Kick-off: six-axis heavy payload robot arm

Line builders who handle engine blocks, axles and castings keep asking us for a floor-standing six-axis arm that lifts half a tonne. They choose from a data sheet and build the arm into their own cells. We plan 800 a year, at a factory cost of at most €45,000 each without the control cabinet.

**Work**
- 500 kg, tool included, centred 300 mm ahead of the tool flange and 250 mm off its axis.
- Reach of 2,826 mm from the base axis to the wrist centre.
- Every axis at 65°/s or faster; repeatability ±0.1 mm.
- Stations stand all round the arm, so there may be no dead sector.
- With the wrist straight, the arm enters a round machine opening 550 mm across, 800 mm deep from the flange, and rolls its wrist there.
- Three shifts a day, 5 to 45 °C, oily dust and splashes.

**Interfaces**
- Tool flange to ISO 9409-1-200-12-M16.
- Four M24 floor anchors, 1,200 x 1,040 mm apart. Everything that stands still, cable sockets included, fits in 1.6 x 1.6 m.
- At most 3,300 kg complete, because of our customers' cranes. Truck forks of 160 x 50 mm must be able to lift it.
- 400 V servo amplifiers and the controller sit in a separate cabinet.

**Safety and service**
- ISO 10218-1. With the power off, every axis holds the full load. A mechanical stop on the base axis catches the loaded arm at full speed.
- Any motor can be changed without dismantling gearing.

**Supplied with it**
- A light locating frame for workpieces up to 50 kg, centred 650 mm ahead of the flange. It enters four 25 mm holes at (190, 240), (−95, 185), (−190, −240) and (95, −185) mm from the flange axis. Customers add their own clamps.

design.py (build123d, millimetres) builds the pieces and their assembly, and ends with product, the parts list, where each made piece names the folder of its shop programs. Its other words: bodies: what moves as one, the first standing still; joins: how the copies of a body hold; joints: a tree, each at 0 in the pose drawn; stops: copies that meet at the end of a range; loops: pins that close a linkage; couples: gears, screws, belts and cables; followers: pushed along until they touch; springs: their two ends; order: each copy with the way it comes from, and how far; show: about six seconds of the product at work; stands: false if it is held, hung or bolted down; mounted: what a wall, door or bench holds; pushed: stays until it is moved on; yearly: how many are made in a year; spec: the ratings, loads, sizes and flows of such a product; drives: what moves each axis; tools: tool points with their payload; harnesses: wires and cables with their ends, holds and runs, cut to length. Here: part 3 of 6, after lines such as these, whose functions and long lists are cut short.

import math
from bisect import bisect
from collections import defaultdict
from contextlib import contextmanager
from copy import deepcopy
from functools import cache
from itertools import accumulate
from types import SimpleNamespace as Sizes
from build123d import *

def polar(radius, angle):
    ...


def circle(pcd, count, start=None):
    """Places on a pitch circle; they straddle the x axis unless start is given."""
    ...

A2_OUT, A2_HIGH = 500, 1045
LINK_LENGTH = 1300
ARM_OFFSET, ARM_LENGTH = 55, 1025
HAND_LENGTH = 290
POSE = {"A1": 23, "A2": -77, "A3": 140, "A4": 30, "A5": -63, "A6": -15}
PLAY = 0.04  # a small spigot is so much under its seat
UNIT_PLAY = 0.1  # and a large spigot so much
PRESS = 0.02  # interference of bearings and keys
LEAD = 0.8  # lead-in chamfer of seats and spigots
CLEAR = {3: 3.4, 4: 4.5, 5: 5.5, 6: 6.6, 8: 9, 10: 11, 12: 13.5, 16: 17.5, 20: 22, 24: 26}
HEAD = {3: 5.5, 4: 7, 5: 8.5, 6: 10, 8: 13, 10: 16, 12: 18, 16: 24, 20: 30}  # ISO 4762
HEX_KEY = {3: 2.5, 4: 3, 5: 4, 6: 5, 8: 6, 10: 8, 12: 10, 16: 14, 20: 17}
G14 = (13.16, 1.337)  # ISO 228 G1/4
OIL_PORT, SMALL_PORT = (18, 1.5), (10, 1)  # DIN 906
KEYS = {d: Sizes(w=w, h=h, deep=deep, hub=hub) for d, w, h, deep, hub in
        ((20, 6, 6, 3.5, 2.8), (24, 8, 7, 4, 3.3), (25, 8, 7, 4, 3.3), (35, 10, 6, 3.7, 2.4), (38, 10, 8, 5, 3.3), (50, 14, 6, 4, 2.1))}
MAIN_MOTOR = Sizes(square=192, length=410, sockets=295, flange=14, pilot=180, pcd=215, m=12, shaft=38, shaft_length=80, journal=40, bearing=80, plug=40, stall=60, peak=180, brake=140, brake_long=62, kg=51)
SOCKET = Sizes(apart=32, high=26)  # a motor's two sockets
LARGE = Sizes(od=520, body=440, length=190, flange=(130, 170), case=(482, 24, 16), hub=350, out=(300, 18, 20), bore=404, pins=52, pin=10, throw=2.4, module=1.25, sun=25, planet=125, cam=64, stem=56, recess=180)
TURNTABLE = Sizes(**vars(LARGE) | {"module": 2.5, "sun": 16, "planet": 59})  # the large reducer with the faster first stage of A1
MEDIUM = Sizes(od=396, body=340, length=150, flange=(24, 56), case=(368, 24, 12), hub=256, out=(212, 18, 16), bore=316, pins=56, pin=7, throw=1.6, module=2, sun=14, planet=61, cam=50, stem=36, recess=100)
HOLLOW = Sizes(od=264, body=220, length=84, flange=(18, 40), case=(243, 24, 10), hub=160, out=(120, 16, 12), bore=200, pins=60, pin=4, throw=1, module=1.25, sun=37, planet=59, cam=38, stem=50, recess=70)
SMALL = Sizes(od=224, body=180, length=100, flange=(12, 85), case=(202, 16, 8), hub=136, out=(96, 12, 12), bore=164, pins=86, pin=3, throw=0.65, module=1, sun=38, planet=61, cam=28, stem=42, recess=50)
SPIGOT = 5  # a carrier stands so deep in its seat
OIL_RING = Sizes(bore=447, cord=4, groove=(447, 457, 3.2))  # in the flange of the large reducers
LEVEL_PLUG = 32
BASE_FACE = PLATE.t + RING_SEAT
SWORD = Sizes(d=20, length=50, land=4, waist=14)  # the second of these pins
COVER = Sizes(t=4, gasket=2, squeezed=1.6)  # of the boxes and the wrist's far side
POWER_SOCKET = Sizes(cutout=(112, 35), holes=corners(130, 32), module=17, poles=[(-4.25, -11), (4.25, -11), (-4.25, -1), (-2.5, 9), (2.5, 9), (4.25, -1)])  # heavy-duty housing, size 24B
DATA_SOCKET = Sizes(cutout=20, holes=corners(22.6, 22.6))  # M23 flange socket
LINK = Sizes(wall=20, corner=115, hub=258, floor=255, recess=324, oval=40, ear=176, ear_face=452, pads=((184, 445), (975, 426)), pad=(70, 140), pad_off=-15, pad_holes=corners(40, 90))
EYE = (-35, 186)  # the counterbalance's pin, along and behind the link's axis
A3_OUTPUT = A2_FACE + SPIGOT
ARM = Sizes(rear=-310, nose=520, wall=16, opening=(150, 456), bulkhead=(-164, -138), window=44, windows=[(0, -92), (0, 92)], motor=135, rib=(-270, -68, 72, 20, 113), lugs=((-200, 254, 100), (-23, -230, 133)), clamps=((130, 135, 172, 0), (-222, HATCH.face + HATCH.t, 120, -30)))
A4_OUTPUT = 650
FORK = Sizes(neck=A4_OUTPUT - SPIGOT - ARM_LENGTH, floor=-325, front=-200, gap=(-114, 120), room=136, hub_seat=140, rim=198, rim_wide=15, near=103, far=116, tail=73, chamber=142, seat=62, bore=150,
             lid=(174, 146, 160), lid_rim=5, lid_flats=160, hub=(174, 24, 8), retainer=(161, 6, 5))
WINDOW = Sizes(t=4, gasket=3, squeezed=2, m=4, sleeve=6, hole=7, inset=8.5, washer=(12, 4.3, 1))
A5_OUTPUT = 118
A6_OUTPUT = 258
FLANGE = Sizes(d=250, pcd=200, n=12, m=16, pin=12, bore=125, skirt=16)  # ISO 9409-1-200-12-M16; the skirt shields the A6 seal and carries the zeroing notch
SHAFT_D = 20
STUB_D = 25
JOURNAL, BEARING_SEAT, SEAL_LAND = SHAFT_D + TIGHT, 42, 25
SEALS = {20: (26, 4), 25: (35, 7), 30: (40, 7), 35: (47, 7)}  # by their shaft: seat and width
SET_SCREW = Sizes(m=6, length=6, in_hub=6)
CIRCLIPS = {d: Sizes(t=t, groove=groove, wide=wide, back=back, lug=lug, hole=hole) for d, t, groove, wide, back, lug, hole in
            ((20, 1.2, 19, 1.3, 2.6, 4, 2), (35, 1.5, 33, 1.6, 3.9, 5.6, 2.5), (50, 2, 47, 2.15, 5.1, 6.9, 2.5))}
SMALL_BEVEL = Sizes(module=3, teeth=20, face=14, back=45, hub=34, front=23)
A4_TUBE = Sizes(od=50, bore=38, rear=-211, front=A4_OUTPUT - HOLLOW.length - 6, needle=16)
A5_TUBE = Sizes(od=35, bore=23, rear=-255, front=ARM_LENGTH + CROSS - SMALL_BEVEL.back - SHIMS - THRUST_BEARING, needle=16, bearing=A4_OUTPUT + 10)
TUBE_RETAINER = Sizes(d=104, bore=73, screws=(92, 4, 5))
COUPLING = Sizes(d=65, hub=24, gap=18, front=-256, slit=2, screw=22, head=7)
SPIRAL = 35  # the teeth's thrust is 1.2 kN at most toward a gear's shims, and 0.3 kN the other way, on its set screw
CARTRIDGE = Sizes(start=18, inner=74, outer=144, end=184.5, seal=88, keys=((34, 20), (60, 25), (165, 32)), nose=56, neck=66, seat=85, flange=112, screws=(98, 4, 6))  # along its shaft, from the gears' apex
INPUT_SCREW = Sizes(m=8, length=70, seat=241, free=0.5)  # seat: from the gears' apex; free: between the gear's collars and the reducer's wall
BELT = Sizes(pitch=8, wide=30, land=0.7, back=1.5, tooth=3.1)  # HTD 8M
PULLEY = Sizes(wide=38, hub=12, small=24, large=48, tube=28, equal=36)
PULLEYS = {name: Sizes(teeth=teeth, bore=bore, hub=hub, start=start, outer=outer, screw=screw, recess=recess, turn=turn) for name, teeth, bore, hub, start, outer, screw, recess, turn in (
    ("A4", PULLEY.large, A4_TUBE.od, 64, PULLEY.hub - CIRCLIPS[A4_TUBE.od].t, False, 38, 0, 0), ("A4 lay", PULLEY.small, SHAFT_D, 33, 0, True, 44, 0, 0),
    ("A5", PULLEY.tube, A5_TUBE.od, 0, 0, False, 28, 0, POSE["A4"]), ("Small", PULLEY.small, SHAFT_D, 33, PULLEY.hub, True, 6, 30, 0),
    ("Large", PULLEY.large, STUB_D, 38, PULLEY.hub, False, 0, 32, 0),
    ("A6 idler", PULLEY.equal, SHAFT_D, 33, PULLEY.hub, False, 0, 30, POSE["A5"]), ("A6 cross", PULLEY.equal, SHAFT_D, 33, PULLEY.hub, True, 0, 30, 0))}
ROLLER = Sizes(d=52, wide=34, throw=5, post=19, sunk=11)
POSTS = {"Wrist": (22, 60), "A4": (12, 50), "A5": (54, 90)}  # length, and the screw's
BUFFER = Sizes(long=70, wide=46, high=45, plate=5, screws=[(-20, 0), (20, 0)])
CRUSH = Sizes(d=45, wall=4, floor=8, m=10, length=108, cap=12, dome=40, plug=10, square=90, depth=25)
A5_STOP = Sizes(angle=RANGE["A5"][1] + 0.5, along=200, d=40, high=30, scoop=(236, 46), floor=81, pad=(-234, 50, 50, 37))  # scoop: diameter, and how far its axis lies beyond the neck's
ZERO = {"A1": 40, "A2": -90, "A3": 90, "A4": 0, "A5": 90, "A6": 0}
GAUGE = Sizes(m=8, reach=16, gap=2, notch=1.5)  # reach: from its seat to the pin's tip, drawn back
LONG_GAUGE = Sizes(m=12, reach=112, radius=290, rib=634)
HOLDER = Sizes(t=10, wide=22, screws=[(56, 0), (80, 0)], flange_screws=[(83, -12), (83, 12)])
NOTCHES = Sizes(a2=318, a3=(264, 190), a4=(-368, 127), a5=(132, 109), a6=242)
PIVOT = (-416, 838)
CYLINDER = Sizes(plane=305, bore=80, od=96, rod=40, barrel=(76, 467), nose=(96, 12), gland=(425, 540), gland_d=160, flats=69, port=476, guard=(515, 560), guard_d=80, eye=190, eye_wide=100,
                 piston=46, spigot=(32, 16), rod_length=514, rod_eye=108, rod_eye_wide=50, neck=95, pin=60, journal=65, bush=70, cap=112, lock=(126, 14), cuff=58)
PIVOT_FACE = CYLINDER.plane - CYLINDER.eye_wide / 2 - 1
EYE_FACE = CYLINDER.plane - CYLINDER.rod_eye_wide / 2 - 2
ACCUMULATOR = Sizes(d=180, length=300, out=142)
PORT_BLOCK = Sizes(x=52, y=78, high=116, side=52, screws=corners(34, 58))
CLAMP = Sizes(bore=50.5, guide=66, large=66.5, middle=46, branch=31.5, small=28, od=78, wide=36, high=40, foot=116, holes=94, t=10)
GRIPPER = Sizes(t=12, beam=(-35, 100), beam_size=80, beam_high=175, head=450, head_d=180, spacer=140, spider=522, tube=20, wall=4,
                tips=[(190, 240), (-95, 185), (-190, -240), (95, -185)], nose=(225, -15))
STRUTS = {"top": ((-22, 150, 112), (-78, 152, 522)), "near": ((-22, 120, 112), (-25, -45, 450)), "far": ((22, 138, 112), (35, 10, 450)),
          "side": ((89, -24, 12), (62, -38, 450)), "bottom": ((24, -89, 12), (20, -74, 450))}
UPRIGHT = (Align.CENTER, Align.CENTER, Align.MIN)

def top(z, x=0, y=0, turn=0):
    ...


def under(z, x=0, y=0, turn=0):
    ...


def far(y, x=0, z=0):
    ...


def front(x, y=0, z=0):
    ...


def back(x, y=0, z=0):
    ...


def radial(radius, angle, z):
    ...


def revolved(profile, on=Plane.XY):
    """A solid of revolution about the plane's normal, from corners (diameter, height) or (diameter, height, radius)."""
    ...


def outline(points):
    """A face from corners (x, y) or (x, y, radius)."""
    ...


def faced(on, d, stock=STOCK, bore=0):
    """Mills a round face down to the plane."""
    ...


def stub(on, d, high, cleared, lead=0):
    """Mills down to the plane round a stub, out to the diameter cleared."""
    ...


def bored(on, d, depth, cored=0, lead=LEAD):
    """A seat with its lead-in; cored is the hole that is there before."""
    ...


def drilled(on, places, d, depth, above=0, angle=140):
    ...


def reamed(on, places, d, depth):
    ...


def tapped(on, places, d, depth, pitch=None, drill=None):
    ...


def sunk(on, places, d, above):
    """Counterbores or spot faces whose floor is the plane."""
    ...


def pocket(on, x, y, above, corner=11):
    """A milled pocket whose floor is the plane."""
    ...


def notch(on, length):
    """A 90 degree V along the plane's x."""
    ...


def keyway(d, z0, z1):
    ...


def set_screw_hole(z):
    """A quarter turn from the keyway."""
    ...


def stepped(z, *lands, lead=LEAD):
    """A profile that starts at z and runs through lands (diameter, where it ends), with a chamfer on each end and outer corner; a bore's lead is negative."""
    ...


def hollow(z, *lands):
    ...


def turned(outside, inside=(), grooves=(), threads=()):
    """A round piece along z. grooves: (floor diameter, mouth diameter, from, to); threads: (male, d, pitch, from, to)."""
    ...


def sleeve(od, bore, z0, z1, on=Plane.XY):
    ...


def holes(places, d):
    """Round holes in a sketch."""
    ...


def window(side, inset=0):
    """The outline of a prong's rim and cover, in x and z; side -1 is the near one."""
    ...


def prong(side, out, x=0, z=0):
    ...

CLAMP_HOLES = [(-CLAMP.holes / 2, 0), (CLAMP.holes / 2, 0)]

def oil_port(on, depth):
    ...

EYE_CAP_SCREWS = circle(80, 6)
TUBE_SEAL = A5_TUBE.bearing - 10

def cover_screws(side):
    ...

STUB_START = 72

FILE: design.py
def make_thrust_ring():
    """Carries the A5 tube's seal, and passes the mitre gears' thrust from the tube's bearing to the A4 carrier."""
    start, (seat, wide) = A4_OUTPUT - SPIGOT + UNIT_PLAY, SEALS[A5_TUBE.od]
    with BuildPart() as ring:
        turned(stepped(start, (HOLLOW.recess - 1, A4_OUTPUT), (FORK.seat + 3 * PRESS, A5_TUBE.bearing)), hollow(start, (40, TUBE_SEAL), (seat, TUBE_SEAL + wide), (55, A5_TUBE.bearing)))
    return ring.part


def roller_post(belt):
    length = POSTS[belt][0]
    with BuildPart() as post:
        turned(stepped(0, (ROLLER.post, length), lead=0.5), [(CLEAR[10], 0), (CLEAR[10], length)])
    return post.part


def make_wrist_roller_post():
    return roller_post("Wrist")


def make_a4_roller_post():
    return roller_post("A4")


def make_a5_roller_post():
    return roller_post("A5")


def make_gear_lid():
    d, bore, pcd = FORK.lid
    with BuildPart() as lid:
        turned([*stepped(-6, (bore - 2 * PLAY, 0), (d, FORK.lid_rim)), (bore - 6, FORK.lid_rim), (60, 22)], [(BEARING_SEAT + 2, -6), (BEARING_SEAT, -5), (BEARING_SEAT, 12), (34, 12), (34, 15), (0, 15), (0, 22)])
        drilled(top(FORK.lid_rim), circle(pcd, 4), CLEAR[5], FORK.lid_rim + 1)
        for side in (-1, 1):  # flats clear the swivel housing while it squeezes a buffer
            pocket(top(-0.5, 0, side * (FORK.lid_flats / 2 + 12)), 100, 24, FORK.lid_rim + 1)
    return lid.part


HUB_FACE = FORK.hub_seat + 10


def make_a5_hub():
    with BuildPart() as hub:
        turned(stepped(A5_OUTPUT - 4, (HOLLOW.recess - PLAY, A5_OUTPUT), (FORK.bore - UNIT_PLAY, FORK.hub_seat), (196, HUB_FACE)), hollow(A5_OUTPUT - 4, (SEALS[STUB_D + 5][0], CARTRIDGE.outer - 12.5), (47, HUB_FACE)))
        drilled(top(HUB_FACE), circle(*FORK.hub[:2]), CLEAR[8], 11)
        drilled(top(HUB_FACE), circle(*HOLLOW.out[:2]), CLEAR[12], HUB_FACE - A5_OUTPUT + 1)
        sunk(top(HUB_FACE - 12), circle(*HOLLOW.out[:2]), 20, 13)
    return hub.part


def retainer(d, bore, screws):
    with BuildPart() as ring:
        with BuildSketch():
            Circle(d / 2)
            holes([(0, 0)], bore)
            holes(circle(*screws[:2]), CLEAR[screws[2]])
        extrude(amount=3)
    return ring.part


def make_bearing_retainer():
    return retainer(173, 140, FORK.retainer)


def make_tube_retainer():
    return retainer(**vars(TUBE_RETAINER))


def wrist_cover(side, t, hole, opening=False):
    with BuildPart() as cover:
        with BuildSketch():
            add(window(side))
            holes(cover_screws(side), hole)
            if opening:
                add(window(side, FORK.rim_wide), mode=Mode.SUBTRACT)
        extrude(amount=t)
    return cover.part


def make_window_gasket():
    return wrist_cover(-1, WINDOW.gasket, WINDOW.sleeve, opening=True)


def make_wrist_window():
    return wrist_cover(-1, WINDOW.t, WINDOW.hole)


def make_cover_gasket():
    return wrist_cover(1, COVER.gasket, CLEAR[6], opening=True)


def make_wrist_cover():
    return wrist_cover(1, COVER.t, CLEAR[6])


def make_tool_flange():
    seat = A6_OUTPUT - HAND_LENGTH
    rear = seat - SPIGOT - FLANGE.skirt
    with BuildPart() as flange:
        turned(stepped(rear, (FLANGE.d, 0), lead=2), hollow(rear, (SMALL.od + 2, seat - SPIGOT), (SMALL.hub, seat), (50, -6), (FLANGE.bore, 0)))
        drilled(top(-6), circle(*SMALL.out[:2], 0), CLEAR[12], -5 - seat)
        sunk(top(-18.5), circle(*SMALL.out[:2], 0), 20, 13)
        tapped(top(0), circle(FLANGE.pcd, FLANGE.n), FLANGE.m, 26, drill=30)
        reamed(top(0), [(0, FLANGE.pcd / 2)], FLANGE.pin, 13)
        notch(radial(FLANGE.d / 2, ZERO["A6"], NOTCHES.a6 - HAND_LENGTH), 12)
    return flange.part


def gauge_holder(screws):
    edge, (x, y) = HOLDER.wide / 2, screws[-1]
    with BuildPart() as holder:
        with BuildSketch():
            add(outline([(-edge, -edge, 5), (x + edge, -y - edge, 5), (x + edge, y + edge, 5), (-edge, edge, 5)]))
        extrude(amount=HOLDER.t)
        drilled(top(HOLDER.t), screws, 6.1, HOLDER.t + 1)
        tapped(top(HOLDER.t), [(0, 0)], GAUGE.m, HOLDER.t + 3)
    return holder.part


def make_gauge_holder():
    return gauge_holder(HOLDER.screws)


def make_flange_gauge_holder():
    return gauge_holder(HOLDER.flange_screws)


# ================================================================ counterbalance
BARREL_THREAD, GUARD_THREAD, ROD_THREAD = (100, 2), (70, 2), (30, 2)
# The barrel is butt welded to a stub of the eye, through its whole wall: 44 MPa at 87 kN, 58 at 300 bar. A spigot centres it and backs the root
BARREL_WELD = Sizes(stub=10, spigot=6, bore=CYLINDER.bore + 2, root=85, bevel=6)
WELD_RELIEF = CYLINDER.barrel[0] + 26  # the bore is wider so far, where the weld draws it in
BARREL_VENT = radial(CYLINDER.od / 2, 270, CYLINDER.barrel[0] + 18)  # the air side breathes through a filter
BARREL_NECK = CYLINDER.barrel[1] - CYLINDER.nose[1]  # the thread ends here, and the nose for the O-ring begins
BARREL_RELIEF = BARREL_NECK - 47  # behind it the barrel is thinner than the thread's root, and needs no groove
GLAND_SEAT = BARREL_NECK + 2  # the gland is screwed home, turned back until its flats stand square to the eye, and locked by its ring
PISTON_THREAD = (-CYLINDER.piston, -CYLINDER.spigot[1] - 4)
CHROME = 0.025
ROD_GROUND = CYLINDER.rod - PLAY - 2 * CHROME  # its hard chrome brings the rod to f7


def make_cylinder_eye():
    half, seam = CYLINDER.eye_wide / 2, front(CYLINDER.barrel[0])
    with BuildPart() as eye:
        turned(stepped(-half, (CYLINDER.eye, half), lead=2), hollow(-half, (CYLINDER.bush, half)))
        faced(seam.offset(BARREL_WELD.spigot), 142, CYLINDER.eye / 2 - CYLINDER.barrel[0] - BARREL_WELD.spigot)
        stub(seam, BARREL_WELD.bore - UNIT_PLAY, BARREL_WELD.spigot, 156, LEAD)
        stub(seam.offset(-BARREL_WELD.stub), CYLINDER.od, BARREL_WELD.stub, 174)
    return eye.part


def make_barrel():
    start, end = CYLINDER.barrel
    (d, pitch), neck = BARREL_THREAD, BARREL_NECK
    with BuildPart() as barrel:
        outside = stepped(start, (CYLINDER.od, BARREL_RELIEF), (d, neck), (CYLINDER.nose[0] - UNIT_PLAY, end), lead=1.2)
        turned([(BARREL_WELD.root, start), (CYLINDER.od, start + BARREL_WELD.bevel), *outside[2:]], hollow(start, (BARREL_WELD.bore, WELD_RELIEF), (CYLINDER.bore, end)),
               threads=[(True, d, pitch, neck, BARREL_RELIEF)])
        tapped(BARREL_VENT, [(0, 0)], 5, 8)
    return barrel.part


def gland_flat(side):
    return Plane((0, side * CYLINDER.flats, CYLINDER.port), (0, 0, 1), (0, side, 0))


def make_gland():
    start, end = CYLINDER.gland
    seat, nose, socket = GLAND_SEAT, CYLINDER.guard[0], CYLINDER.nose[0]
    with BuildPart() as gland:
        turned(stepped(start, (CYLINDER.gland_d, nose - 13), (116, nose), (GUARD_THREAD[0], end), lead=1.2),
               hollow(start, (BARREL_THREAD[0], seat), (socket, CYLINDER.barrel[1] + 1), (70, CYLINDER.port + 12), (CYLINDER.rod, end - 7), (50, end)),
               grooves=[(BARREL_THREAD[0] + 1, BARREL_THREAD[0] - 3, seat - 5, seat), (socket + 4.7, socket - 1, seat + 2, seat + 6), (GUARD_THREAD[0] - 3, GUARD_THREAD[0] + 1, nose, nose + 5)],
               threads=[(False, *BARREL_THREAD, start, seat - 5), (True, *GUARD_THREAD, end, nose + 5)])
        for side in (-1, 1):
            pocket(Plane(gland_flat(side).location * Pos(-10, 0)), 110, 110, 12)
            drilled(gland_flat(side), [(0, 0)], 12, 37)
            sunk(gland_flat(side).offset(-2), [(0, 0)], 19, 3)
            tapped(gland_flat(side), PORT_BLOCK.screws, 8, 16)
    return gland.part


def make_lock_ring():
    (d, wide), end = CYLINDER.lock, CYLINDER.gland[0]
    with BuildPart() as ring:
        turned(stepped(end - wide, (d, end)), hollow(end - wide, (BARREL_THREAD[0], end)), threads=[(False, *BARREL_THREAD, end, end - wide)])
        for angle in (45, 135, 225, 315):  # for a pin spanner
            drilled(radial(d / 2, angle, end - wide / 2), [(0, 0)], 6, 6, angle=118)
    return ring.part


def make_rod_guard():
    """Keeps the rod's seal in the gland, and carries the wiper."""
    start, end = CYLINDER.guard
    seat = CYLINDER.gland[1]
    with BuildPart() as guard:
        turned(stepped(start + 1, (CYLINDER.guard_d, end)), hollow(start + 1, (GUARD_THREAD[0], seat), (CYLINDER.rod + 0.25, end - 7), (50, end)),
               grooves=[(GUARD_THREAD[0] + 1, GUARD_THREAD[0] - 3, seat - 5, seat)], threads=[(False, *GUARD_THREAD, start + 1, seat - 5)])
    return guard.part


def make_piston():
    """Its plain bore centres it on the rod's spigot, and closes on the O-ring there."""
    spigot, deep = CYLINDER.spigot
    with BuildPart() as piston:
        turned(stepped(-CYLINDER.piston, (CYLINDER.bore - 0.1, 0)), [*hollow(-CYLINDER.piston, (ROD_THREAD[0], 0))[:2], (ROD_THREAD[0], -deep - 1), (spigot, -deep - 1), (spigot, -2), (spigot + 1.5, 0)],
               grooves=[(CYLINDER.bore - 8, CYLINDER.bore + 1, -24, -16)], threads=[(False, *ROD_THREAD, -CYLINDER.piston, -deep - 1)])
    return piston.part


def make_piston_rod():
    (d, pitch), length, (spigot, deep) = ROD_THREAD, CYLINDER.rod_length, CYLINDER.spigot
    with BuildPart() as rod:
        turned(stepped(-CYLINDER.piston, (d, -deep), (spigot - PLAY, 0), (ROD_GROUND, length), (d, length + 36), lead=1.2),
               grooves=[(d - 3, d + 1, PISTON_THREAD[1], -deep), (spigot - 4, spigot + 1, -deep / 2 - 1.7, -deep / 2 + 1.7), (d - 3, d + 1, length, length + 5)],
               threads=[(True, d, pitch, *PISTON_THREAD), (True, d, pitch, length + 36, length + 5)])
    return rod.part


def rod_eye_outline():
    with BuildSketch() as eye:
        Circle(CYLINDER.rod_eye / 2)
        Rectangle(CYLINDER.neck + 3, 54, align=(Align.MAX, Align.CENTER))
        fillet(vertices().group_by(Axis.X)[1], 20)
    return eye.sketch.face()


def make_rod_eye():
    half = CYLINDER.rod_eye_wide / 2
    with BuildPart() as eye:
        extrude(rod_eye_outline(), half, both=True)
        bored(top(half), BEARINGS["5010"][1] - PRESS, 2 * half + 1)
        faced(back(-CYLINDER.neck), 80, 3)
        tapped(back(-CYLINDER.neck), [(0, 0)], ROD_THREAD[0], 40, ROD_THREAD[1])
    return eye.part


def port_block(side):
    """Joins an accumulator to the gland; its G1/4 port looks to that side."""
    with BuildPart() as block:
        Box(PORT_BLOCK.x, PORT_BLOCK.y, PORT_BLOCK.high, align=UPRIGHT)
        faced(under(0), 100, 1.5)
        drilled(under(0), PORT_BLOCK.screws, CLEAR[8], 60)
        drilled(top(PORT_BLOCK.high), PORT_BLOCK.screws, CLEAR[8], 60)
        drilled(under(0), [(0, 0)], 12, ACCUMULATOR.out - CYLINDER.flats + 21)
        tapped(back(-PORT_BLOCK.x / 2, 0, ACCUMULATOR.out - CYLINDER.flats), [(0, 0)], 26, 20, 1.5)
        tapped(prong(side, PORT_BLOCK.y / 2, 0, PORT_BLOCK.side), [(0, 0)], G14[0], 14, G14[1])
        drilled(prong(side, PORT_BLOCK.y / 2, 0, PORT_BLOCK.side), [(0, 0)], 6, PORT_BLOCK.y / 2)
        if side < 0:  # the highest point of the oil has the bleed screw
            tapped(top(PORT_BLOCK.high), [(0, 0)], G14[0], 14, G14[1], 26)
    return block.part


def make_upper_port_block():
    return port_block(-1)


def make_lower_port_block():
    return port_block(1)


PIVOT_END = PIVOT_FACE + CYLINDER.eye_wide + 2
PIN_SEAT, PIN_JOURNAL = CYLINDER.pin + 0.09, CYLINDER.journal - 0.05  # the pivot pin's seat, which is shrunk in, passes freely through the bushes
EYE_PIN_END = EYE_FACE - 40
# The tip's seat is bored from the other side, and takes more play. The roller bearing stands between the shoulder and a pack of shims; the cylinder floats on its pivot, so the rod has no side load.
EYE_PIN_LANDS = [(CYLINDER.pin - 10.2, EYE_FACE + 2), (CYLINDER.pin - 10.01, CYLINDER.plane + 20), (CYLINDER.pin - 0.05, LINK.ear_face)]


def make_pivot_pin():
    with BuildPart() as pin:
        turned(stepped(PIVOT_FACE - 80, (PIN_SEAT, PIVOT_FACE), (PIN_JOURNAL, PIVOT_END)))
        tapped(top(PIVOT_END), [(0, 0)], 12, 26)
    return pin.part


def make_eye_pin():
    with BuildPart() as pin:
        turned(stepped(EYE_PIN_END, *EYE_PIN_LANDS))
        tapped(top(LINK.ear_face), [(0, 0)], 12, 21)
    return pin.part


def pin_cap(d, screws=()):
    with BuildPart() as cap:
        with BuildSketch():
            Circle(d / 2)
            holes([(0, 0)], CLEAR[12])
            if screws:
                holes(screws, CLEAR[8])
        extrude(amount=8)
    return cap.part


def make_pivot_cap():
    return pin_cap(CYLINDER.eye - 20)


def make_eye_cap():
    return pin_cap(CYLINDER.cap, EYE_CAP_SCREWS)


# ================================================================ gripper frame
GRIPPER_SCREWS = circle(FLANGE.pcd, FLANGE.n)[::2]
BEAM_UNDER = GRIPPER.beam_high - GRIPPER.beam_size / 2


def make_gripper_hub():
    with BuildPart() as hub:
        with BuildSketch():
            Circle(FLANGE.d / 2)
            Rectangle(64, BEAM_UNDER, align=(Align.CENTER, Align.MIN))
            holes([(0, 0)], 110)
            holes(GRIPPER_SCREWS, CLEAR[FLANGE.m])
        extrude(amount=GRIPPER.t)
        reamed(top(GRIPPER.t), [(0, FLANGE.pcd / 2)], FLANGE.pin, GRIPPER.t + 1)
    return hub.part


def box_tube(wide, high, length):
    with BuildSketch() as tube:
        RectangleRounded(wide, high, 2 * GRIPPER.wall)
        RectangleRounded(wide - 2 * GRIPPER.wall, high - 2 * GRIPPER.wall, GRIPPER.wall, mode=Mode.SUBTRACT)
    extrude(tube.sketch, length)


def make_gripper_beam():
    with BuildPart() as beam:
        box_tube(GRIPPER.beam_size, GRIPPER.beam_size, GRIPPER.beam[1] - GRIPPER.beam[0])
    return beam.part


def make_gripper_end_plate():
    with BuildPart() as plate:
        with BuildSketch():
            RectangleRounded(96, 132, 10)
        extrude(amount=GRIPPER.t)
    return plate.part


BEAK = Sizes(wide=80, high=50, length=70, mitre=45)


def make_gripper_beak():
    with BuildPart() as beak:
        box_tube(BEAK.wide, BEAK.high, 2 * BEAK.length)
        split(bisect_by=Plane(Pos(0, 0, BEAK.length) * Rot(-BEAK.mitre, 0, 0)), keep=Keep.BOTTOM)
    return beak.part


def strut_run(name):
    """A strut's length, the mitre of its two ends, and its place."""
    start, end = map(Vector, STRUTS[name])
    run = end - start
    lean = Vector(0, 0, 1) - run * (run.Z / run.length ** 2)
    return round(run.length, 2), round(run.get_angle(Vector(0, 0, 1)), 2), Plane(start, lean, run)


def strut(name):
    length, mitre, _ = strut_run(name)
    with BuildPart() as tube:
        add(sleeve(GRIPPER.tube, GRIPPER.tube - 2 * GRIPPER.wall, -20, length + 20))
        split(bisect_by=Plane(Rot(0, mitre, 0)), keep=Keep.TOP)
        split(bisect_by=Plane(Pos(0, 0, length) * Rot(0, mitre, 0)), keep=Keep.BOTTOM)
    return tube.part


def make_top_strut():
    return strut("top")


def make_near_strut():
    return strut("near")


def make_far_strut():
    return strut("far")


def make_side_strut():
    return strut("side")


def make_bottom_strut():
    return strut("bottom")


def make_gripper_head():
    with BuildPart() as head:
        with BuildSketch():
            Circle(GRIPPER.head_d / 2)
            holes([(0, 0)], 24)
        extrude(amount=GRIPPER.t)
    return head.part


def make_gripper_drum():
    with BuildPart() as drum:
        add(sleeve(GRIPPER.spacer, GRIPPER.spacer - 2 * GRIPPER.wall, 0, GRIPPER.spider - GRIPPER.head - GRIPPER.t))
    return drum.part


def make_gripper_spider():
    a, b, c, d = GRIPPER.tips
    bars = [(a, c, 46), (b, d, 52), ((0, 0), GRIPPER.nose, 36), ((0.7 * a[0], 0.7 * a[1]), GRIPPER.nose, 22), ((0.8 * d[0], 0.8 * d[1]), GRIPPER.nose, 22),
            ((0.8 * c[0], 0.8 * c[1]), (0.6 * d[0], 0.6 * d[1]), 22)]
    with BuildPart() as spider:
        with BuildSketch():
            Circle(GRIPPER.head_d / 2 - 5)
            for (x0, y0), (x1, y1), wide in bars:
                with Locations(((x0 + x1) / 2, (y0 + y1) / 2)):
                    Rectangle(math.hypot(x1 - x0, y1 - y0), wide, rotation=math.degrees(math.atan2(y1 - y0, x1 - x0)))
            with Locations(*GRIPPER.tips, GRIPPER.nose):
                Circle(32)
            holes([(0, 0)], 100)
            holes(GRIPPER.tips, CLEAR[12])
        extrude(amount=GRIPPER.t)
    return spider.part


def make_locator():
    """A stepped pin that enters a hole of the workpiece."""
    with BuildPart() as pin:
        turned([(42, 0), (44, 1), (44, 29), (42, 30), (24, 30), (24, 40), (14, 50)])
        tapped(under(0), [(0, 0)], 12, 21)
    return pin.part

# ================================================================ bought: servo motors, z from the flange face to the back
def motor_sockets(m):
    """Mouth and way out of the power and the resolver socket: straight on the main motors, angled forward on the wrist's."""
    x, z = m.square / 2 + SOCKET.high, m.sockets
    return [((x, y, z), (1, 0, 0)) if m is MAIN_MOTOR else ((x + 14, y, z - 22), (0, 0, -1)) for y in (SOCKET.apart, -SOCKET.apart)]


def motor_stack(m):
    """Where the stator, the rear bearing, the brake and the resolver begin."""
    return 34, m.length - 54 - m.brake_long, m.length - 34 - m.brake_long, m.length - 34


def make_motor_housing(m):
    stator, bearing, brake, resolver = motor_stack(m)
    across = m.pcd + 2.8 * m.m
    with BuildPart() as housing:
        with BuildSketch():
            Rectangle(m.square, m.square)
            Circle(across / 2, mode=Mode.INTERSECT)
            holes(circle(m.pcd, 4), CLEAR[m.m])
        extrude(amount=m.flange)
        for z0, z1, less in ((m.flange, stator, 0), (stator, bearing, 3), (bearing, m.length - 12, 0)):  # end shield, stator frame, brake housing
            with BuildSketch(top(z0)):
                Rectangle(m.square - less, m.square - less)
                Rectangle(m.pcd - HEAD[m.m] - 3, m.pcd - HEAD[m.m] - 3, rotation=45, mode=Mode.INTERSECT)
                fillet(vertices(), 6)
            extrude(amount=z1 - z0)
        add(revolved([(0, m.length - 12), (0.74 * m.square, m.length - 12), (0.7 * m.square, m.length + 8, 5), (0, m.length + 8)]))
        add(revolved([(0, -3.5), *stepped(-3.5, (m.pilot - UNIT_PLAY, 1)), (0, 1)]))
        for (x, y, z), way in motor_sockets(m):
            d = m.plug + 3 if y > 0 else 20
            add(sleeve(d + 4, 0, m.square / 2 - 8, x + (0 if way[0] else d / 2 + 2), front(0, y, m.sockets)))
            if not way[0]:
                add(sleeve(d, 0, z, m.sockets, top(0, x, y)))
        room = m.square - 24
        add(revolved([(0, -4), (m.journal + 1, -4), (m.journal + 1, 4), (m.bearing, 4), (m.bearing, 22), (room, 22), (room, bearing), (m.bearing, bearing), (m.bearing, brake),
                      (room, brake), (room, resolver), (60, resolver), (60, m.length), (0, m.length)]), mode=Mode.SUBTRACT)
    return housing.part


def make_motor_stator(m):
    start, end = motor_stack(m)[:2]
    od, bore = m.square - 24, 0.55 * m.square
    with BuildPart() as stator:
        add(revolved([(bore, start + 10), (bore + 6, start + 10), (bore + 6, start - 8, 5), (od - 10, start - 8, 5), (od - 10, start + 10), (od, start + 10),
                      (od, end - 22), (od - 10, end - 22), (od - 10, end - 4, 5), (bore + 6, end - 4, 5), (bore + 6, end - 22), (bore, end - 22)]))
    return stator.part


def make_motor_rotor(m):
    start, end = motor_stack(m)[:2]
    with BuildPart() as rotor:
        add(revolved([(0, -m.shaft_length), *stepped(-m.shaft_length, (m.shaft, 0), (m.journal - PLAY, 22.1), (m.journal + 8, start + 10), (0.55 * m.square - 2, end - 22),
                                                    (m.journal + 8, end - 0.1), (m.journal - PLAY, m.length - 8)), (0, m.length - 8)]))
        with BuildSketch(radial(m.shaft / 2 - 3, 0, -0.55 * m.shaft_length)):
            SlotOverall(0.7 * m.shaft_length, KEYS[m.shaft].w)
        extrude(amount=6)
    return rotor.part


def make_ring(od, bore, z0, z1):
    with BuildPart() as ring:
        add(sleeve(od, bore, z0, z1))
    return ring.part


def make_motor_bearing(m):
    return make_ring(m.bearing, m.journal, 0, 18)


def make_motor_brake(m):
    return make_ring(m.square - 36, m.journal + 1, motor_stack(m)[2], motor_stack(m)[3] - 4)


def make_motor_resolver(m):
    return make_ring(60, m.journal + 1, motor_stack(m)[3], m.length - 10)


# ================================================================ bought: cycloidal reducers
def levels(r):
    """Along a reducer: the faces between which its two discs run, the carrier's back, and the inside of the case's back wall."""
    return round(0.38 * r.length), round(0.62 * r.length), round(0.78 * r.length), round(0.94 * r.length)


def crank_radius(r):
    return r.module * (r.sun + r.planet) / 2


def carrier_ratio(r):
    """Input turns for one turn of the case, with the carrier held; one more the other way about."""
    return r.pins * r.planet / r.sun


def half_tooth(module, count, radius):
    """Half the angle of an involute tooth at that radius, less its backlash."""
    alpha = math.radians(20)
    pressure = math.acos(min(module * count / 2 * math.cos(alpha) / radius, 1))
    return (math.pi / 2 - 0.07) / count + math.tan(alpha) - alpha - math.tan(pressure) + pressure


def spur_outline(module, count):
    # The involute flanks are drawn as three chords
    radii = [module * (count / 2 + h) for h in (-1.2, -0.4, 0.25, 0.9)]
    flank = [(radius, math.degrees(half_tooth(module, count, radius))) for radius in radii]
    return outline([polar(radius, 360 * k / count + angle) for k in range(count) for radius, angle in [(a, -b) for a, b in flank] + flank[::-1]])


def pin_radius(r):
    return r.bore / 2 - r.pin


def case_ports(r):
    """Filler and drain, in the flange's rim."""
    return [radial(r.od / 2, angle, r.flange[0] + 16) for angle in (45, 225)]


def head_seat(r):
    """Where the heads of the case's screws lie."""
    return r.flange[0] + (0 if r is MEDIUM else r.case[2] + 1)


def make_reducer_case(r):
    first, last, _, wall = levels(r)
    pcd, count, m = r.case
    with BuildPart() as case:
        add(revolved([*stepped(8, (r.body - UNIT_PLAY, r.flange[0]), (r.od, r.flange[1]), (r.body - UNIT_PLAY, r.length)), (r.stem + 0.06, r.length), (r.stem + 0.06, wall), (r.bore, wall), (r.bore, last),
                      (2 * pin_radius(r), last), (2 * pin_radius(r), first), (r.bore, first), (r.bore, 8)]))
        with BuildSketch(top(first)):
            with PolarLocations(pin_radius(r), r.pins):
                Circle(r.pin / 2)
        extrude(amount=last - first)
        drilled(top(r.flange[1]), circle(pcd, count), CLEAR[m], r.flange[1] - r.flange[0])
        if r is LARGE:  # it shares its oil with the room behind it
            drilled(top(r.length), circle(r.bore - 44, 6, 0), 40, r.length - wall)
            add(sleeve(*OIL_RING.groove[1::-1], r.flange[1] - OIL_RING.groove[2], r.flange[1]), mode=Mode.SUBTRACT)
            oil_port(radial(r.body / 2, 0, LEVEL_PLUG), 20)
        else:
            for port in case_ports(r):
                tapped(port, [(0, 0)], SMALL_PORT[0], 10, SMALL_PORT[1], (r.od - r.bore) / 2 + 1)
        if r is HOLLOW:  # the heads lie in scallops of the rim
            with BuildSketch(under(head_seat(r))):
                with PolarLocations(pcd / 2 + 10, count, 180 / count):
                    SlotOverall(HEAD[m] + 22, HEAD[m] + 2)
            extrude(amount=m + 1, mode=Mode.SUBTRACT)
        elif r is not MEDIUM:
            sunk(under(head_seat(r)), circle(pcd, count), HEAD[m] + 2, m + 2)
    return case.part


def make_reducer_carrier(r):
    first, last, rear, _ = levels(r)
    pcd, count, m = r.out
    with BuildPart() as carrier:
        add(revolved([*stepped(0, (r.hub - UNIT_PLAY, first)), (r.stem + 0.06, first), (r.stem + 0.06, 5), (r.recess, 5), (r.recess, 0)]))
        add(sleeve(r.hub - UNIT_PLAY, r.stem + 2, last, rear))
        with Locations(top(first)), PolarLocations(crank_radius(r), 3, 60):
            Cylinder(r.cam / 2 - r.throw - 0.5, last - first, align=UPRIGHT)
        with Locations(top(first - 5)), PolarLocations(crank_radius(r), 3):
            Cylinder(0.3 * r.cam + 0.03, r.length, align=UPRIGHT, mode=Mode.SUBTRACT)
        tapped(under(0), circle(pcd, count), m, 2 * m + 1)
        if r is LARGE:
            tapped(under(0), circle(MAIN_MOTOR.pcd, 4), MAIN_MOTOR.m, 24)
    return carrier.part


def make_reducer_crank(r):
    first, last, rear, wall = levels(r)
    middle = (first + last) / 2
    with BuildPart() as crank:
        add(sleeve(0.6 * r.cam, 0, first - 4.8, rear + 1))
        add(sleeve(r.cam - 0.06, 0, first + 0.2, middle, top(0, r.throw)))
        add(sleeve(r.cam - 0.06, 0, middle, last - 0.2, top(0, -r.throw)))
        extrude(top(rear + 1) * spur_outline(r.module, r.planet), wall - rear - 3)
    return crank.part


def make_reducer_disc(r):
    first, last = levels(r)[:2]
    big, n, e, gap = pin_radius(r), r.pins, r.throw, r.pin / 2 + 0.25

    def lobe(turn):  # the path of a pin's centre as the disc sees it, moved in by the pin's radius
        t = 2 * math.pi * (turn % (n - 1)) / (n - 1)
        normal = Vector(big * math.cos(t) - e * n * math.cos(n * t), big * math.sin(t) - e * n * math.sin(n * t)).normalized()
        return Vector(big * math.cos(t) - e * math.cos(n * t), big * math.sin(t) - e * math.sin(n * t)) - normal * gap

    with BuildPart() as disc:
        with BuildSketch():
            add(Face(Wire([Edge.make_three_point_arc(*(lobe(k + u) for u in arc)) for k in range(n - 1) for arc in ((-0.15, 0, 0.15), (0.15, 0.5, 0.85))])))
            holes([(0, 0)], r.stem + 2 * e + 2)
            holes(circle(2 * crank_radius(r), 6, 0), r.cam)
        extrude(amount=(last - first) / 2 - 0.8)
    return disc.part


def make_reducer_bearing(r):
    return make_ring(r.bore, r.hub, 0, levels(r)[2] - levels(r)[1])


def make_reducer_seal(r):
    lip, high = r.hub - 1, 0.07 * r.length
    with BuildPart() as seal:
        add(revolved([(r.bore, 0), (r.bore, high), (r.bore - 5, high), (r.bore - 5, 2.5), (lip + 8, 2.5), (lip + 5, high), (lip, high), (lip, high - 1.5), (lip + 3, 0)]))
    return seal.part


def make_input_gear(axis):
    """The pinion, on a stem that suits what drives it: a motor or a shaft, through the carrier or from behind."""
    r = {"A1": TURNTABLE, "A2": LARGE, "A3": MEDIUM, "A4": HOLLOW, "A5": HOLLOW, "A6": SMALL}[axis]
    _, _, rear, wall = levels(r)
    end, motor = r.length, A3_OUTPUT + ARM.motor
    start, tail, bore, seat = {
        "A3": (20, [(r.stem, motor - 95), (58, motor - 6)], MAIN_MOTOR.shaft, (motor - MAIN_MOTOR.shaft_length, motor - 6)),
        "A4": (6, [(r.stem, end + 2), (66, end + 48)], A4_TUBE.od, (A4_OUTPUT - A4_TUBE.front - 1, end + 48)),
        "A5": (6, [(r.stem, end + 2)], STUB_D, (6, A5_OUTPUT - STUB_START + 1)),
        "A6": (8, [(r.stem, A6_OUTPUT - CARTRIDGE.outer - 3), (33, A6_OUTPUT - CARTRIDGE.outer)], SHAFT_D, (A6_OUTPUT - CARTRIDGE.end - 1, A6_OUTPUT - CARTRIDGE.outer)),
    }.get(axis, (6, [(r.stem, end + 2)], MAIN_MOTOR.shaft, (6, MAIN_MOTOR.shaft_length)))
    free = INPUT_SCREW.free if axis == "A6" else 0.1
    with BuildPart() as gear:
        add(revolved([(0, start), *stepped(start, (r.stem, rear), (r.module * (r.sun - 3), wall - 1.5), *tail), (0, tail[-1][1])]))
        add([sleeve(r.stem + 4, 0, z, z + 1.5 - free) for z in (wall - 1.5, end + free)])  # the unit holds it in its back wall
        extrude(top(rear + 1, turn=180 if axis == "A5" else 0) * spur_outline(r.module, r.sun), wall - rear - 3)
        add(revolved([(0, seat[0]), *hollow(seat[0], (bore + PLAY * (bore == MAIN_MOTOR.shaft), seat[1])), (0, seat[1])]), mode=Mode.SUBTRACT)
        keyway(bore, *seat)
        if axis == "A4":
            add(sleeve(A5_TUBE.od + 2, 0, 0, 2 * end), mode=Mode.SUBTRACT)
        if axis == "A5":
            tapped(under(seat[1]), [(0, 0)], 10, 18)
        if axis == "A6":
            head = under(A6_OUTPUT - INPUT_SCREW.seat)
            sunk(head, [(0, 0)], HEAD[INPUT_SCREW.m] + 2, head.origin.Z - start)
            drilled(head, [(0, 0)], CLEAR[INPUT_SCREW.m], INPUT_SCREW.seat - CARTRIDGE.end)
    return gear.part


# ================================================================ bought: drive parts
def make_mitre_gear(gear, bore, hand):
    """A spiral bevel gear of a 1 to 1 pair, with the cones' apex at the origin and its hub toward +z. hand: 1 right, -1 left."""
    cone, m, s = gear.module * gear.teeth / math.sqrt(2), gear.module, math.sqrt(0.5)
    toe = 1 - gear.face / cone

    def corner(height, share):  # diameter and z of a point so far above the pitch cone
        return 2 * s * (cone + height) * share, s * (cone - height) * share

    def gap(share):
        flank = [(h, (cone + h) * (math.pi * s / gear.teeth - half_tooth(m, gear.teeth / s, cone + h))) for h in (-1.25 * m, -0.5 * m, 0.2 * m, 1.1 * m)]
        twist = -hand * math.degrees(math.tan(math.radians(SPIRAL)) / s * math.log(share))
        return Rot(0, 0, twist) * Wire.make_polygon([(corner(h, share)[0] / 2, w * share, corner(h, share)[1]) for h, w in flank + [(h, -w) for h, w in flank[::-1]]])

    rim, web, dish = corner(-2.4 * m, 1), corner(-1.6 * m, toe), corner(-4 * m, toe)
    tip = 0.9 * m  # it is turned flat at heel and toe, so that a small gear passes the tube's on its way in
    crown = [corner(m / 2, 1), corner(tip, (cone + m / 2) / (cone + tip)), corner(tip, toe * cone / (cone - tip)), corner(0, toe)]
    nest = [(web[0] - 2, gear.front), (bore, gear.front)] if gear is SMALL_BEVEL else [dish, (38, dish[1]), (38, gear.nest), (bore, gear.nest)]
    with BuildPart() as bevel:
        add(revolved([(bore, gear.back), (bore + 13, gear.back), (gear.hub, rim[1]), rim, *crown, web, *nest]))
        space = Solid.make_loft([gap(toe - 0.02 + (1.05 - toe) * k / 3) for k in range(4)])
        add([Rot(0, 0, (k + 0.25) * 360 / gear.teeth) * space for k in range(gear.teeth)], mode=Mode.SUBTRACT)
        keyway(bore, 0, gear.back)
        set_screw_hole(gear.back - SET_SCREW.in_hub)
    return bevel.part


def pitch_radius(teeth):
    return teeth * BELT.pitch / (2 * math.pi)


def make_pulley(p):
    """It meets its shaft's bearing or shoulder at z = 0."""
    tip, end = pitch_radius(p.teeth) - BELT.land, p.start + PULLEY.wide
    length, flange = end + PULLEY.hub * bool(p.hub and not p.start), end - 2 if p.outer else p.start
    with BuildPart() as pulley:
        with BuildSketch(top(p.start, turn=p.turn)):
            Circle(tip)
            with PolarLocations(tip, p.teeth):
                SlotOverall(7.4, 6, mode=Mode.SUBTRACT)
        extrude(amount=PULLEY.wide)
        add(sleeve(2 * tip + 7, 0, flange, flange + 2))
        if p.hub:
            add(sleeve(p.hub, 0, 0, length))
        add(revolved([(0, 0), *hollow(0, (p.bore, length)), (0, length)]), mode=Mode.SUBTRACT)
        keyway(p.bore, 0, length)
        if p.screw:
            set_screw_hole(p.screw)
        if p.recess:
            add(sleeve(p.recess, 0, end - 9, end), mode=Mode.SUBTRACT)
        if p.bore == STUB_D:
            with PolarLocations(37, 5):
                Cylinder(12, end, align=UPRIGHT, mode=Mode.SUBTRACT)
    return pulley.part


def make_belt(belt):
    """Round the driving pulley at the origin and the wheel on +x; the roller presses in from -y."""
    along, across = belt.roller
    wheels = [(Vector(), pitch_radius(belt.pinion)), (Vector(along, -across), -ROLLER.d / 2 - BELT.back), (Vector(belt.centres, 0), pitch_radius(belt.wheel))]
    leaves = [math.degrees(math.atan2((b - a).Y, (b - a).X) - math.acos((r - s) / (b - a).length)) for (a, r), (b, s) in zip(wheels, wheels[1:] + wheels[:1])]
    wraps = [(leaves[k] - leaves[k - 1]) % math.copysign(360, r) for k, (_, r) in enumerate(wheels)]

    def path(out):  # arcs and spans in turn, so far outside the pitch line
        arcs = [[centre + Vector(polar(r + out, leave - wrap * share)) for share in (1, 0.5, 0)] for (centre, r), leave, wrap in zip(wheels, leaves, wraps)]
        return [edge for arc, ahead in zip(arcs, arcs[1:] + arcs[:1]) for edge in (Edge.make_three_point_arc(*arc), Edge.make_line(arc[2], ahead[0]))]

    teeth, line = [], path(0)
    pulleys = {0: belt.pinion, 2: belt.wheel}
    for (k, count), run in zip(pulleys.items(), (Wire(line[1:4]), Wire(line[5:]))):
        centre, r = wheels[k]
        teeth += [(centre + Vector(polar(r, a)), a) for n in range(count) if (leaves[k] - (a := 360 * n / count)) % 360 < wraps[k]]
        lead, tail = BELT.pitch * (-leaves[k] * count / 360 % 1), BELT.pitch * (leaves[1 - k] * pulleys[2 - k] / 360 % 1)
        free = run.length - lead - tail
        shares = [(lead + free * n / round(free / BELT.pitch)) / run.length for n in range(round(free / BELT.pitch) + 1)]
        teeth += [(run @ u, math.degrees(math.atan2(-(run % u).X, (run % u).Y))) for u in shares]
    tooth = outline([(0, 2.6), (-BELT.land - 1.6, 2), (-BELT.land - BELT.tooth, 0.9), (-BELT.land - BELT.tooth, -0.9), (-BELT.land - 1.6, -2), (0, -2.6)])
    with BuildPart() as loop:
        with BuildSketch(top(-BELT.wide / 2)):
            add(Face(Wire(path(BELT.back)), [Wire(path(-BELT.land))]))
            add([Pos(place) * Rot(0, 0, a) * tooth for place, a in teeth])
        extrude(amount=BELT.wide)
    return loop.part


def wedges(count, start, span, bore, z0, z1):
    """Jaws of a coupling's hub, or legs of its spider."""
    with BuildSketch(top(z0)) as jaws:
        with PolarLocations(0, count, start):
            add(outline([(0, 0), polar(COUPLING.d, -span / 2), polar(COUPLING.d, span / 2)]))
        holes([(0, 0)], bore)
        Circle(COUPLING.d / 2 - 1, mode=Mode.INTERSECT)
    extrude(jaws.sketch, z1 - z0)


CLAMP_SCREW = far(COUPLING.head, -COUPLING.screw, COUPLING.hub / 2)
CLAMP_THREAD = CLAMP_SCREW.offset(-COUPLING.head - COUPLING.slit / 2)


def make_coupling_hub(bore):
    with BuildPart() as hub:
        add(revolved([*stepped(0, (COUPLING.d, COUPLING.hub)), *hollow(0, (bore, COUPLING.hub))[::-1]]))
        wedges(3, 30, 40, 42, COUPLING.hub, COUPLING.hub + COUPLING.gap - 2)
        keyway(bore, 0, COUPLING.hub)
        Box(COUPLING.d, COUPLING.slit, COUPLING.hub, align=(Align.MAX, Align.CENTER, Align.MIN), mode=Mode.SUBTRACT)
        sunk(CLAMP_SCREW, [(0, 0)], HEAD[8] + 1, COUPLING.d / 2)
        sunk(CLAMP_SCREW.offset(-COUPLING.head), [(0, 0)], CLEAR[8], COUPLING.head)
        tapped(CLAMP_THREAD, [(0, 0)], 8, COUPLING.d / 2)
    return hub.part


def make_coupling_spider():
    with BuildPart() as spider:
        add(sleeve(41, 32, 0, COUPLING.gap - 0.4))
        wedges(6, 0, 20, 36, 0, COUPLING.gap - 0.4)
    return spider.part


def make_shaft_seal(d):
    """Its lip looks along +z, at the oil."""
    seat, wide = SEALS[d]
    od, lip, t = seat + 0.15, d - 0.6, (seat - d) / 7
    with BuildPart() as seal:
        add(revolved([(od, 0), (od, wide), (od - 2 * t, wide), (od - 2 * t, t), (d + 3.5 * t, t), (lip + 2 * t, wide - 0.5), (lip, wide - 0.5), (lip, wide - 1.2), (d + 1.5 * t, 0)]))
    return seal.part


def make_tension_roller():
    # About its screw. Hub, ball bearing and shell are one solid
    with BuildPart() as roller:
        add(revolved([(0, 0), (32, 0), (32, 1), *stepped(1, (ROLLER.d, ROLLER.wide - 1), lead=0.5), (32, ROLLER.wide - 1), (32, ROLLER.wide), (0, ROLLER.wide)], top(0, -ROLLER.throw)))
        drilled(top(ROLLER.wide), [(0, 0)], 10.2, ROLLER.wide)
        sunk(top(ROLLER.wide - ROLLER.sunk), [(0, 0)], 17, ROLLER.sunk)
        with BuildSketch(top(ROLLER.wide, -15)):  # for the key that turns the hub
            RegularPolygon(3, 6, major_radius=False)
        extrude(amount=-8, mode=Mode.SUBTRACT)
    return roller.part


BEARINGS = {"6004": (20, 42, 12), "6005": (25, 47, 12), "5010": (50, 80, 40), "6007": (35, 62, 14), "6010": (50, 80, 16), "61824": (120, 150, 16)}


def make_bearing_ring(size, outer):
    # The balls stay undrawn, and the rings meet at their pitch circle
    bore, od, wide = BEARINGS[size]
    middle = (bore + od) / 2
    seat, face, race = (od, od - 0.3 * (od - bore), middle + 0.06) if outer else (bore, bore + 0.3 * (od - bore), middle)
    with BuildPart() as ring:
        add(revolved([*stepped(0, (seat, wide), lead=0.5 if outer else -0.5), (face, wide), (face, wide - 0.6), (race, wide - 0.6), (race, 0.6), (face, 0.6), (face, 0)]))
    return ring.part


def make_circlip(d):
    clip = CIRCLIPS[d]
    seat = clip.groove / 2
    lugs = [(-seat - 0.55 * clip.lug + 0.4, side * (clip.lug / 2 + 0.8)) for side in (-1, 1)]
    with BuildPart() as circlip:
        with BuildSketch():
            with Locations((clip.back / 4, 0)):
                Circle(seat + 0.75 * clip.back)
            with Locations(*lugs):
                RectangleRounded(clip.lug, clip.lug, clip.lug / 3)
            holes([(0, 0)], clip.groove)
            holes(lugs, clip.hole)
            Rectangle(d, 2, align=(Align.MAX, Align.CENTER), mode=Mode.SUBTRACT)
        extrude(amount=clip.t)
    return circlip.part


def make_key(d, length):
    with BuildPart() as key:
        with BuildSketch():
            SlotOverall(length, KEYS[d].w)
        extrude(amount=KEYS[d].h)
    return key.part


# ================================================================ bought: fasteners and fittings
def hexagon(across, z0, z1, mode=Mode.ADD):
    with BuildSketch(top(z0)) as flats:
        RegularPolygon(across / 2, 6, major_radius=False)
    extrude(flats.sketch, z1 - z0, mode=mode)


def make_screw(m, length):
    with BuildPart() as screw:
        add(revolved([(0, -length), (m - 1, -length), (m, 0.5 - length), (m, 0), (HEAD[m], 0), (HEAD[m], 0.9 * m), (HEAD[m] - 0.2 * m, m), (0, m)]))
        hexagon(HEX_KEY[m], 0.45 * m, m, Mode.SUBTRACT)
    return screw.part


def make_set_screw():
    m, length = SET_SCREW.m, SET_SCREW.length
    with BuildPart() as screw:
        add(revolved([(0, -length), (0.8 * m, -length), (m, 0.1 * m - length), (m, 0), (0, 0)]))
        hexagon(m / 2, -2.4, 0, Mode.SUBTRACT)
    return screw.part


def make_base_bolt():
    with BuildPart() as bolt:
        add(revolved([(0, -80), (22, -80), (24, -79), (24, 0), (0, 0)]))
        hexagon(36, 0, 15)
    return bolt.part


def make_dowel(d, length):
    with BuildPart() as dowel:
        add(revolved([(0, 0), *stepped(0, (d, length), lead=d / 10), (0, length)]))
    return dowel.part


def make_sword_pin():
    """Its upper half is ground under size and relieved toward the round pin, so that it only clocks the base."""
    d, half = SWORD.d, SWORD.length / 2
    with BuildPart() as pin:
        add(revolved([(0, 0), *stepped(0, (d + PRESS, half - 2), (d - PLAY, SWORD.length), lead=d / 10), (0, SWORD.length)]))
        with BuildSketch(top(half)):
            with PolarLocations(0, 2):
                add(outline([(SWORD.land / 2, d / 2), (SWORD.waist / 2, 0), (SWORD.land / 2, -d / 2), (d, -d / 2), (d, d / 2)]))
        extrude(amount=half, mode=Mode.SUBTRACT)
    return pin.part


def make_oil_plug(d, length, key):
    with BuildPart() as plug:
        add(revolved([(0, -length), *stepped(-length, (d, 0)), (0, 0)]))
        hexagon(key, -length / 2, 0, Mode.SUBTRACT)
    return plug.part


def make_bore_cap(bore, high):
    d = bore + 0.09
    with BuildPart() as cap:
        add(revolved([(0, 0), (d - 1, 0), (d, 1), (d, high), (d - 2, high), (d - 2, 1), (0, 1)]))
    return cap.part


def make_gauge_cartridge(gauge):
    # The pin is drawn back by its spring, and is one solid with the body and the cap
    m, reach = gauge.m, gauge.reach
    stem = [(m - 2, 2 - reach), (m - 2, -14)] if gauge is LONG_GAUGE else []
    with BuildPart() as cartridge:
        add(revolved([(0, -reach), (3, 1.5 - reach), (3, 2 - reach), *stem, *stepped(-14, (m, 2), (14, 14)), (0, 14)]))
        hexagon(17, 0, 5)
    return cartridge.part


def make_stop_buffer():
    with BuildPart() as buffer:
        with BuildSketch():
            RectangleRounded(BUFFER.long, BUFFER.wide, 4)
        extrude(amount=BUFFER.high)
        fillet(faces().sort_by(Axis.Z)[-1].edges(), 3)
        drilled(top(BUFFER.plate), BUFFER.screws, CLEAR[8], BUFFER.plate)
        sunk(top(BUFFER.plate), BUFFER.screws, 14, BUFFER.high)
    return buffer.part


def make_buffer_cap():
    with BuildPart() as cap:
        with Locations((0, 0, CRUSH.cap - CRUSH.dome)):
            Sphere(CRUSH.dome)
        Cylinder(CRUSH.d / 2, 2 * CRUSH.cap, align=UPRIGHT, mode=Mode.INTERSECT)
        add(revolved([(0, -CRUSH.plug), *stepped(-CRUSH.plug, (CRUSH.d - 2 * CRUSH.wall + 0.4, 1)), (0, 1)]))
    return cap.part


def make_wrist_buffer():
    with BuildPart() as buffer:
        add(revolved([(0, -12), (8, -12), (8, 0), (A5_STOP.d, 0), (A5_STOP.d, A5_STOP.high, 3), (0, A5_STOP.high)]))
    return buffer.part


def make_clamp(bore):
    # The conduit runs along y. Foot and hinged cap are one solid
    with BuildPart() as clamp:
        with BuildSketch():
            RectangleRounded(CLAMP.foot, CLAMP.wide, 8)
            holes(CLAMP_HOLES, CLEAR[8])
        extrude(amount=CLAMP.t)
        with BuildSketch(Plane.XZ):
            Rectangle(bore + 12, CLAMP.high, align=(Align.CENTER, Align.MIN))
            with Locations((0, CLAMP.high)):
                Circle(min(CLAMP.od, bore + 22) / 2)
            holes([(0, CLAMP.high)], bore)
        extrude(amount=CLAMP.wide / 2, both=True)
    return clamp.part


def make_cable_gland(g):
    with BuildPart() as gland:
        add(revolved([(0, -18), (g.m, -18), (g.m, 0), (g.m + 2, 8), (g.m + 2, 26, 6), (0, 26)]))
        hexagon(g.across, 0, 8)
        add(sleeve(g.bore, 0, -18, 26), mode=Mode.SUBTRACT)
    return gland.part


def make_gland_nut(g):
    with BuildPart() as nut:
        hexagon(g.nut, 0, 6)
        add(sleeve(g.m, 0, 0, 6), mode=Mode.SUBTRACT)
    return nut.part


def make_power_socket():
    wide, high = POWER_SOCKET.cutout
    with BuildPart() as socket:
        with BuildSketch():
            RectangleRounded(wide + 28, high + 8, 4)
            holes(POWER_SOCKET.holes, CLEAR[4])
        extrude(amount=4)
        with BuildSketch():
            RectangleRounded(wide + 6, high + 8, 4)
            Rectangle(wide, high + 2, mode=Mode.SUBTRACT)
        extrude(amount=29)
        with BuildSketch():
            RectangleRounded(wide - 1, high - 1, 4)
        extrude(amount=18, both=True)
    return socket.part


def make_data_socket():
    with BuildPart() as socket:
        with BuildSketch():
            RectangleRounded(30, 30, 3)
            holes(DATA_SOCKET.holes, CLEAR[3])
        extrude(amount=3)
        add(revolved([(0, -14), (19.6, -14), (19.6, 0), (23, 0), (23, 22), (19, 22), (19, 10), (0, 10)]))
    return socket.part


def make_accumulator():
    d, length = ACCUMULATOR.d, ACCUMULATOR.length
    with BuildPart() as vessel:
        add(revolved([(0, -17), (26, -17), (26, 0), (40, 0), (40, 14), (d - 14, 14, 60), (d + 4, length / 2, 700), (d - 14, length - 14, 60), (30, length - 14), (30, length), (0, length)]))
        hexagon(46, 0, 12)
        add(revolved([(0, -17), (12, -17), (12, 28), (d - 30, 28, 62), (d - 30, length - 28, 62), (0, length - 28)]), mode=Mode.SUBTRACT)
    return vessel.part


def make_pressure_gauge():
    with BuildPart() as gauge:
        add(revolved([(0, -13), (G14[0], -13), (G14[0], 12), (63, 12, 3), (63, 36), (66, 36), (66, 41), (59, 41), (59, 39), (0, 39)]))
        hexagon(22, 0, 12)
    return gauge.part


def make_fill_valve():
    with BuildPart() as valve:
        add(revolved([(0, -13), (G14[0], -13), (G14[0], 14), (32, 14), (32, 32, 3), (0, 32)]))
        hexagon(27, 0, 14)
    return valve.part


def make_o_ring(bore, cord):
    with BuildPart() as ring:
        Torus((bore + cord) / 2, cord / 2)
    return ring.part


def make_rod_boot():
    """From the gland to the rod's end; its folds open to 275 more than here."""
    start, end, count = CYLINDER.guard[0], ROD_START + CYLINDER.rod_length, 12
    step = (end - 16 - start - 4) / (2 * count)
    folds = [(round(max(118 - 2.5 * max(k - 6, 0), 76) - 32 * (k % 2), 1), start + 4 + step * k) for k in range(2 * count + 1)]
    folds = [(max(d, CYLINDER.guard_d + 3) if z < CYLINDER.guard[1] + 4 else d, z) for d, z in folds]
    with BuildPart() as boot:
        add(revolved([(116, start - 12), (116, start + 1), *folds, (CYLINDER.rod - 0.4, end - 14), (CYLINDER.rod - 0.4, end - 1), (CYLINDER.cuff, end - 1), (CYLINDER.cuff, end - 12),
                      *((d + 8, z + (k == 0) * 2) for k, (d, z) in enumerate(folds[::-1])), (121, start + 1), (121, start - 12)]))
    return boot.part


def make_nipple(d, length, across, high):
    """A breather or a bleed screw."""
    with BuildPart() as nipple:
        add(revolved([(0, -length), (d, -length), (d, high / 3), (0.8 * across, high / 3), (0.8 * across, high, 1), (0, high)]))
        hexagon(across, 0, high / 2)
    return nipple.part


# ================================================================ the links' frames in the pose
BASE_AT = Pos(0, 0, BASE_FACE) * Rot(0, 0, POSE["A1"])
COLUMN_AT = Pos(0, 0, BASE_FACE)
LINK_AT = COLUMN_AT * Pos(A2_OUT, 0, A2_HIGH) * Rot(0, POSE["A2"], 0)
ARM_AT = LINK_AT * Pos(LINK_LENGTH, 0, 0) * Rot(0, POSE["A3"], 0) * Pos(0, 0, -ARM_OFFSET)
FORK_AT = ARM_AT * Pos(ARM_LENGTH, 0, 0) * Rot(POSE["A4"], 0, 0)
SWIVEL_AT = FORK_AT * Rot(0, POSE["A5"], 0)
TOOL_AT = SWIVEL_AT * Rot(POSE["A6"], 0, 0) * front(HAND_LENGTH).location
PIVOT_AT = COLUMN_AT * Pos(PIVOT[0], -CYLINDER.plane, PIVOT[1])
SPAN = (LINK_AT * Pos(EYE[0], -CYLINDER.plane, EYE[1])).position - PIVOT_AT.position
CYLINDER_AT = PIVOT_AT * Rot(0, -math.degrees(math.atan2(SPAN.Z, SPAN.X)), 0)


# ================================================================ pieces
ORANGE, BLACK, GREY = "#e0621b paint", "#202221 paint", "#4a4c4c paint"
IRON, S235, S355, ALLOY = "ductile iron", "mild steel S235", "structural steel S355", "alloy steel 42CrMo4"
ALUMINIUM = "aluminium 6061-T6"
PIECES, PLACES, BODIES = {}, defaultdict(list), defaultdict(list)
JOINS, JOINTS, COUPLES, DRIVES, ORDER = [], [], [], [], []


def made(material, finish, *names):
    PIECES.update({name: {"folder": name.lower().replace(" ", "_"), "material": material, "finish": finish} for name in names})


def bought(name, sold_as, material, finish, grams, **more):
    PIECES[name] = {"bought": sold_as, "material": material, "finish": finish, "grams": round(grams, 1), **more}


def thread(male, d, pitch, z0, z1, x=0, y=0):
    return {"male": male, "d": d, "pitch": pitch, "from": [x, y, z0], "to": [x, y, z1]}
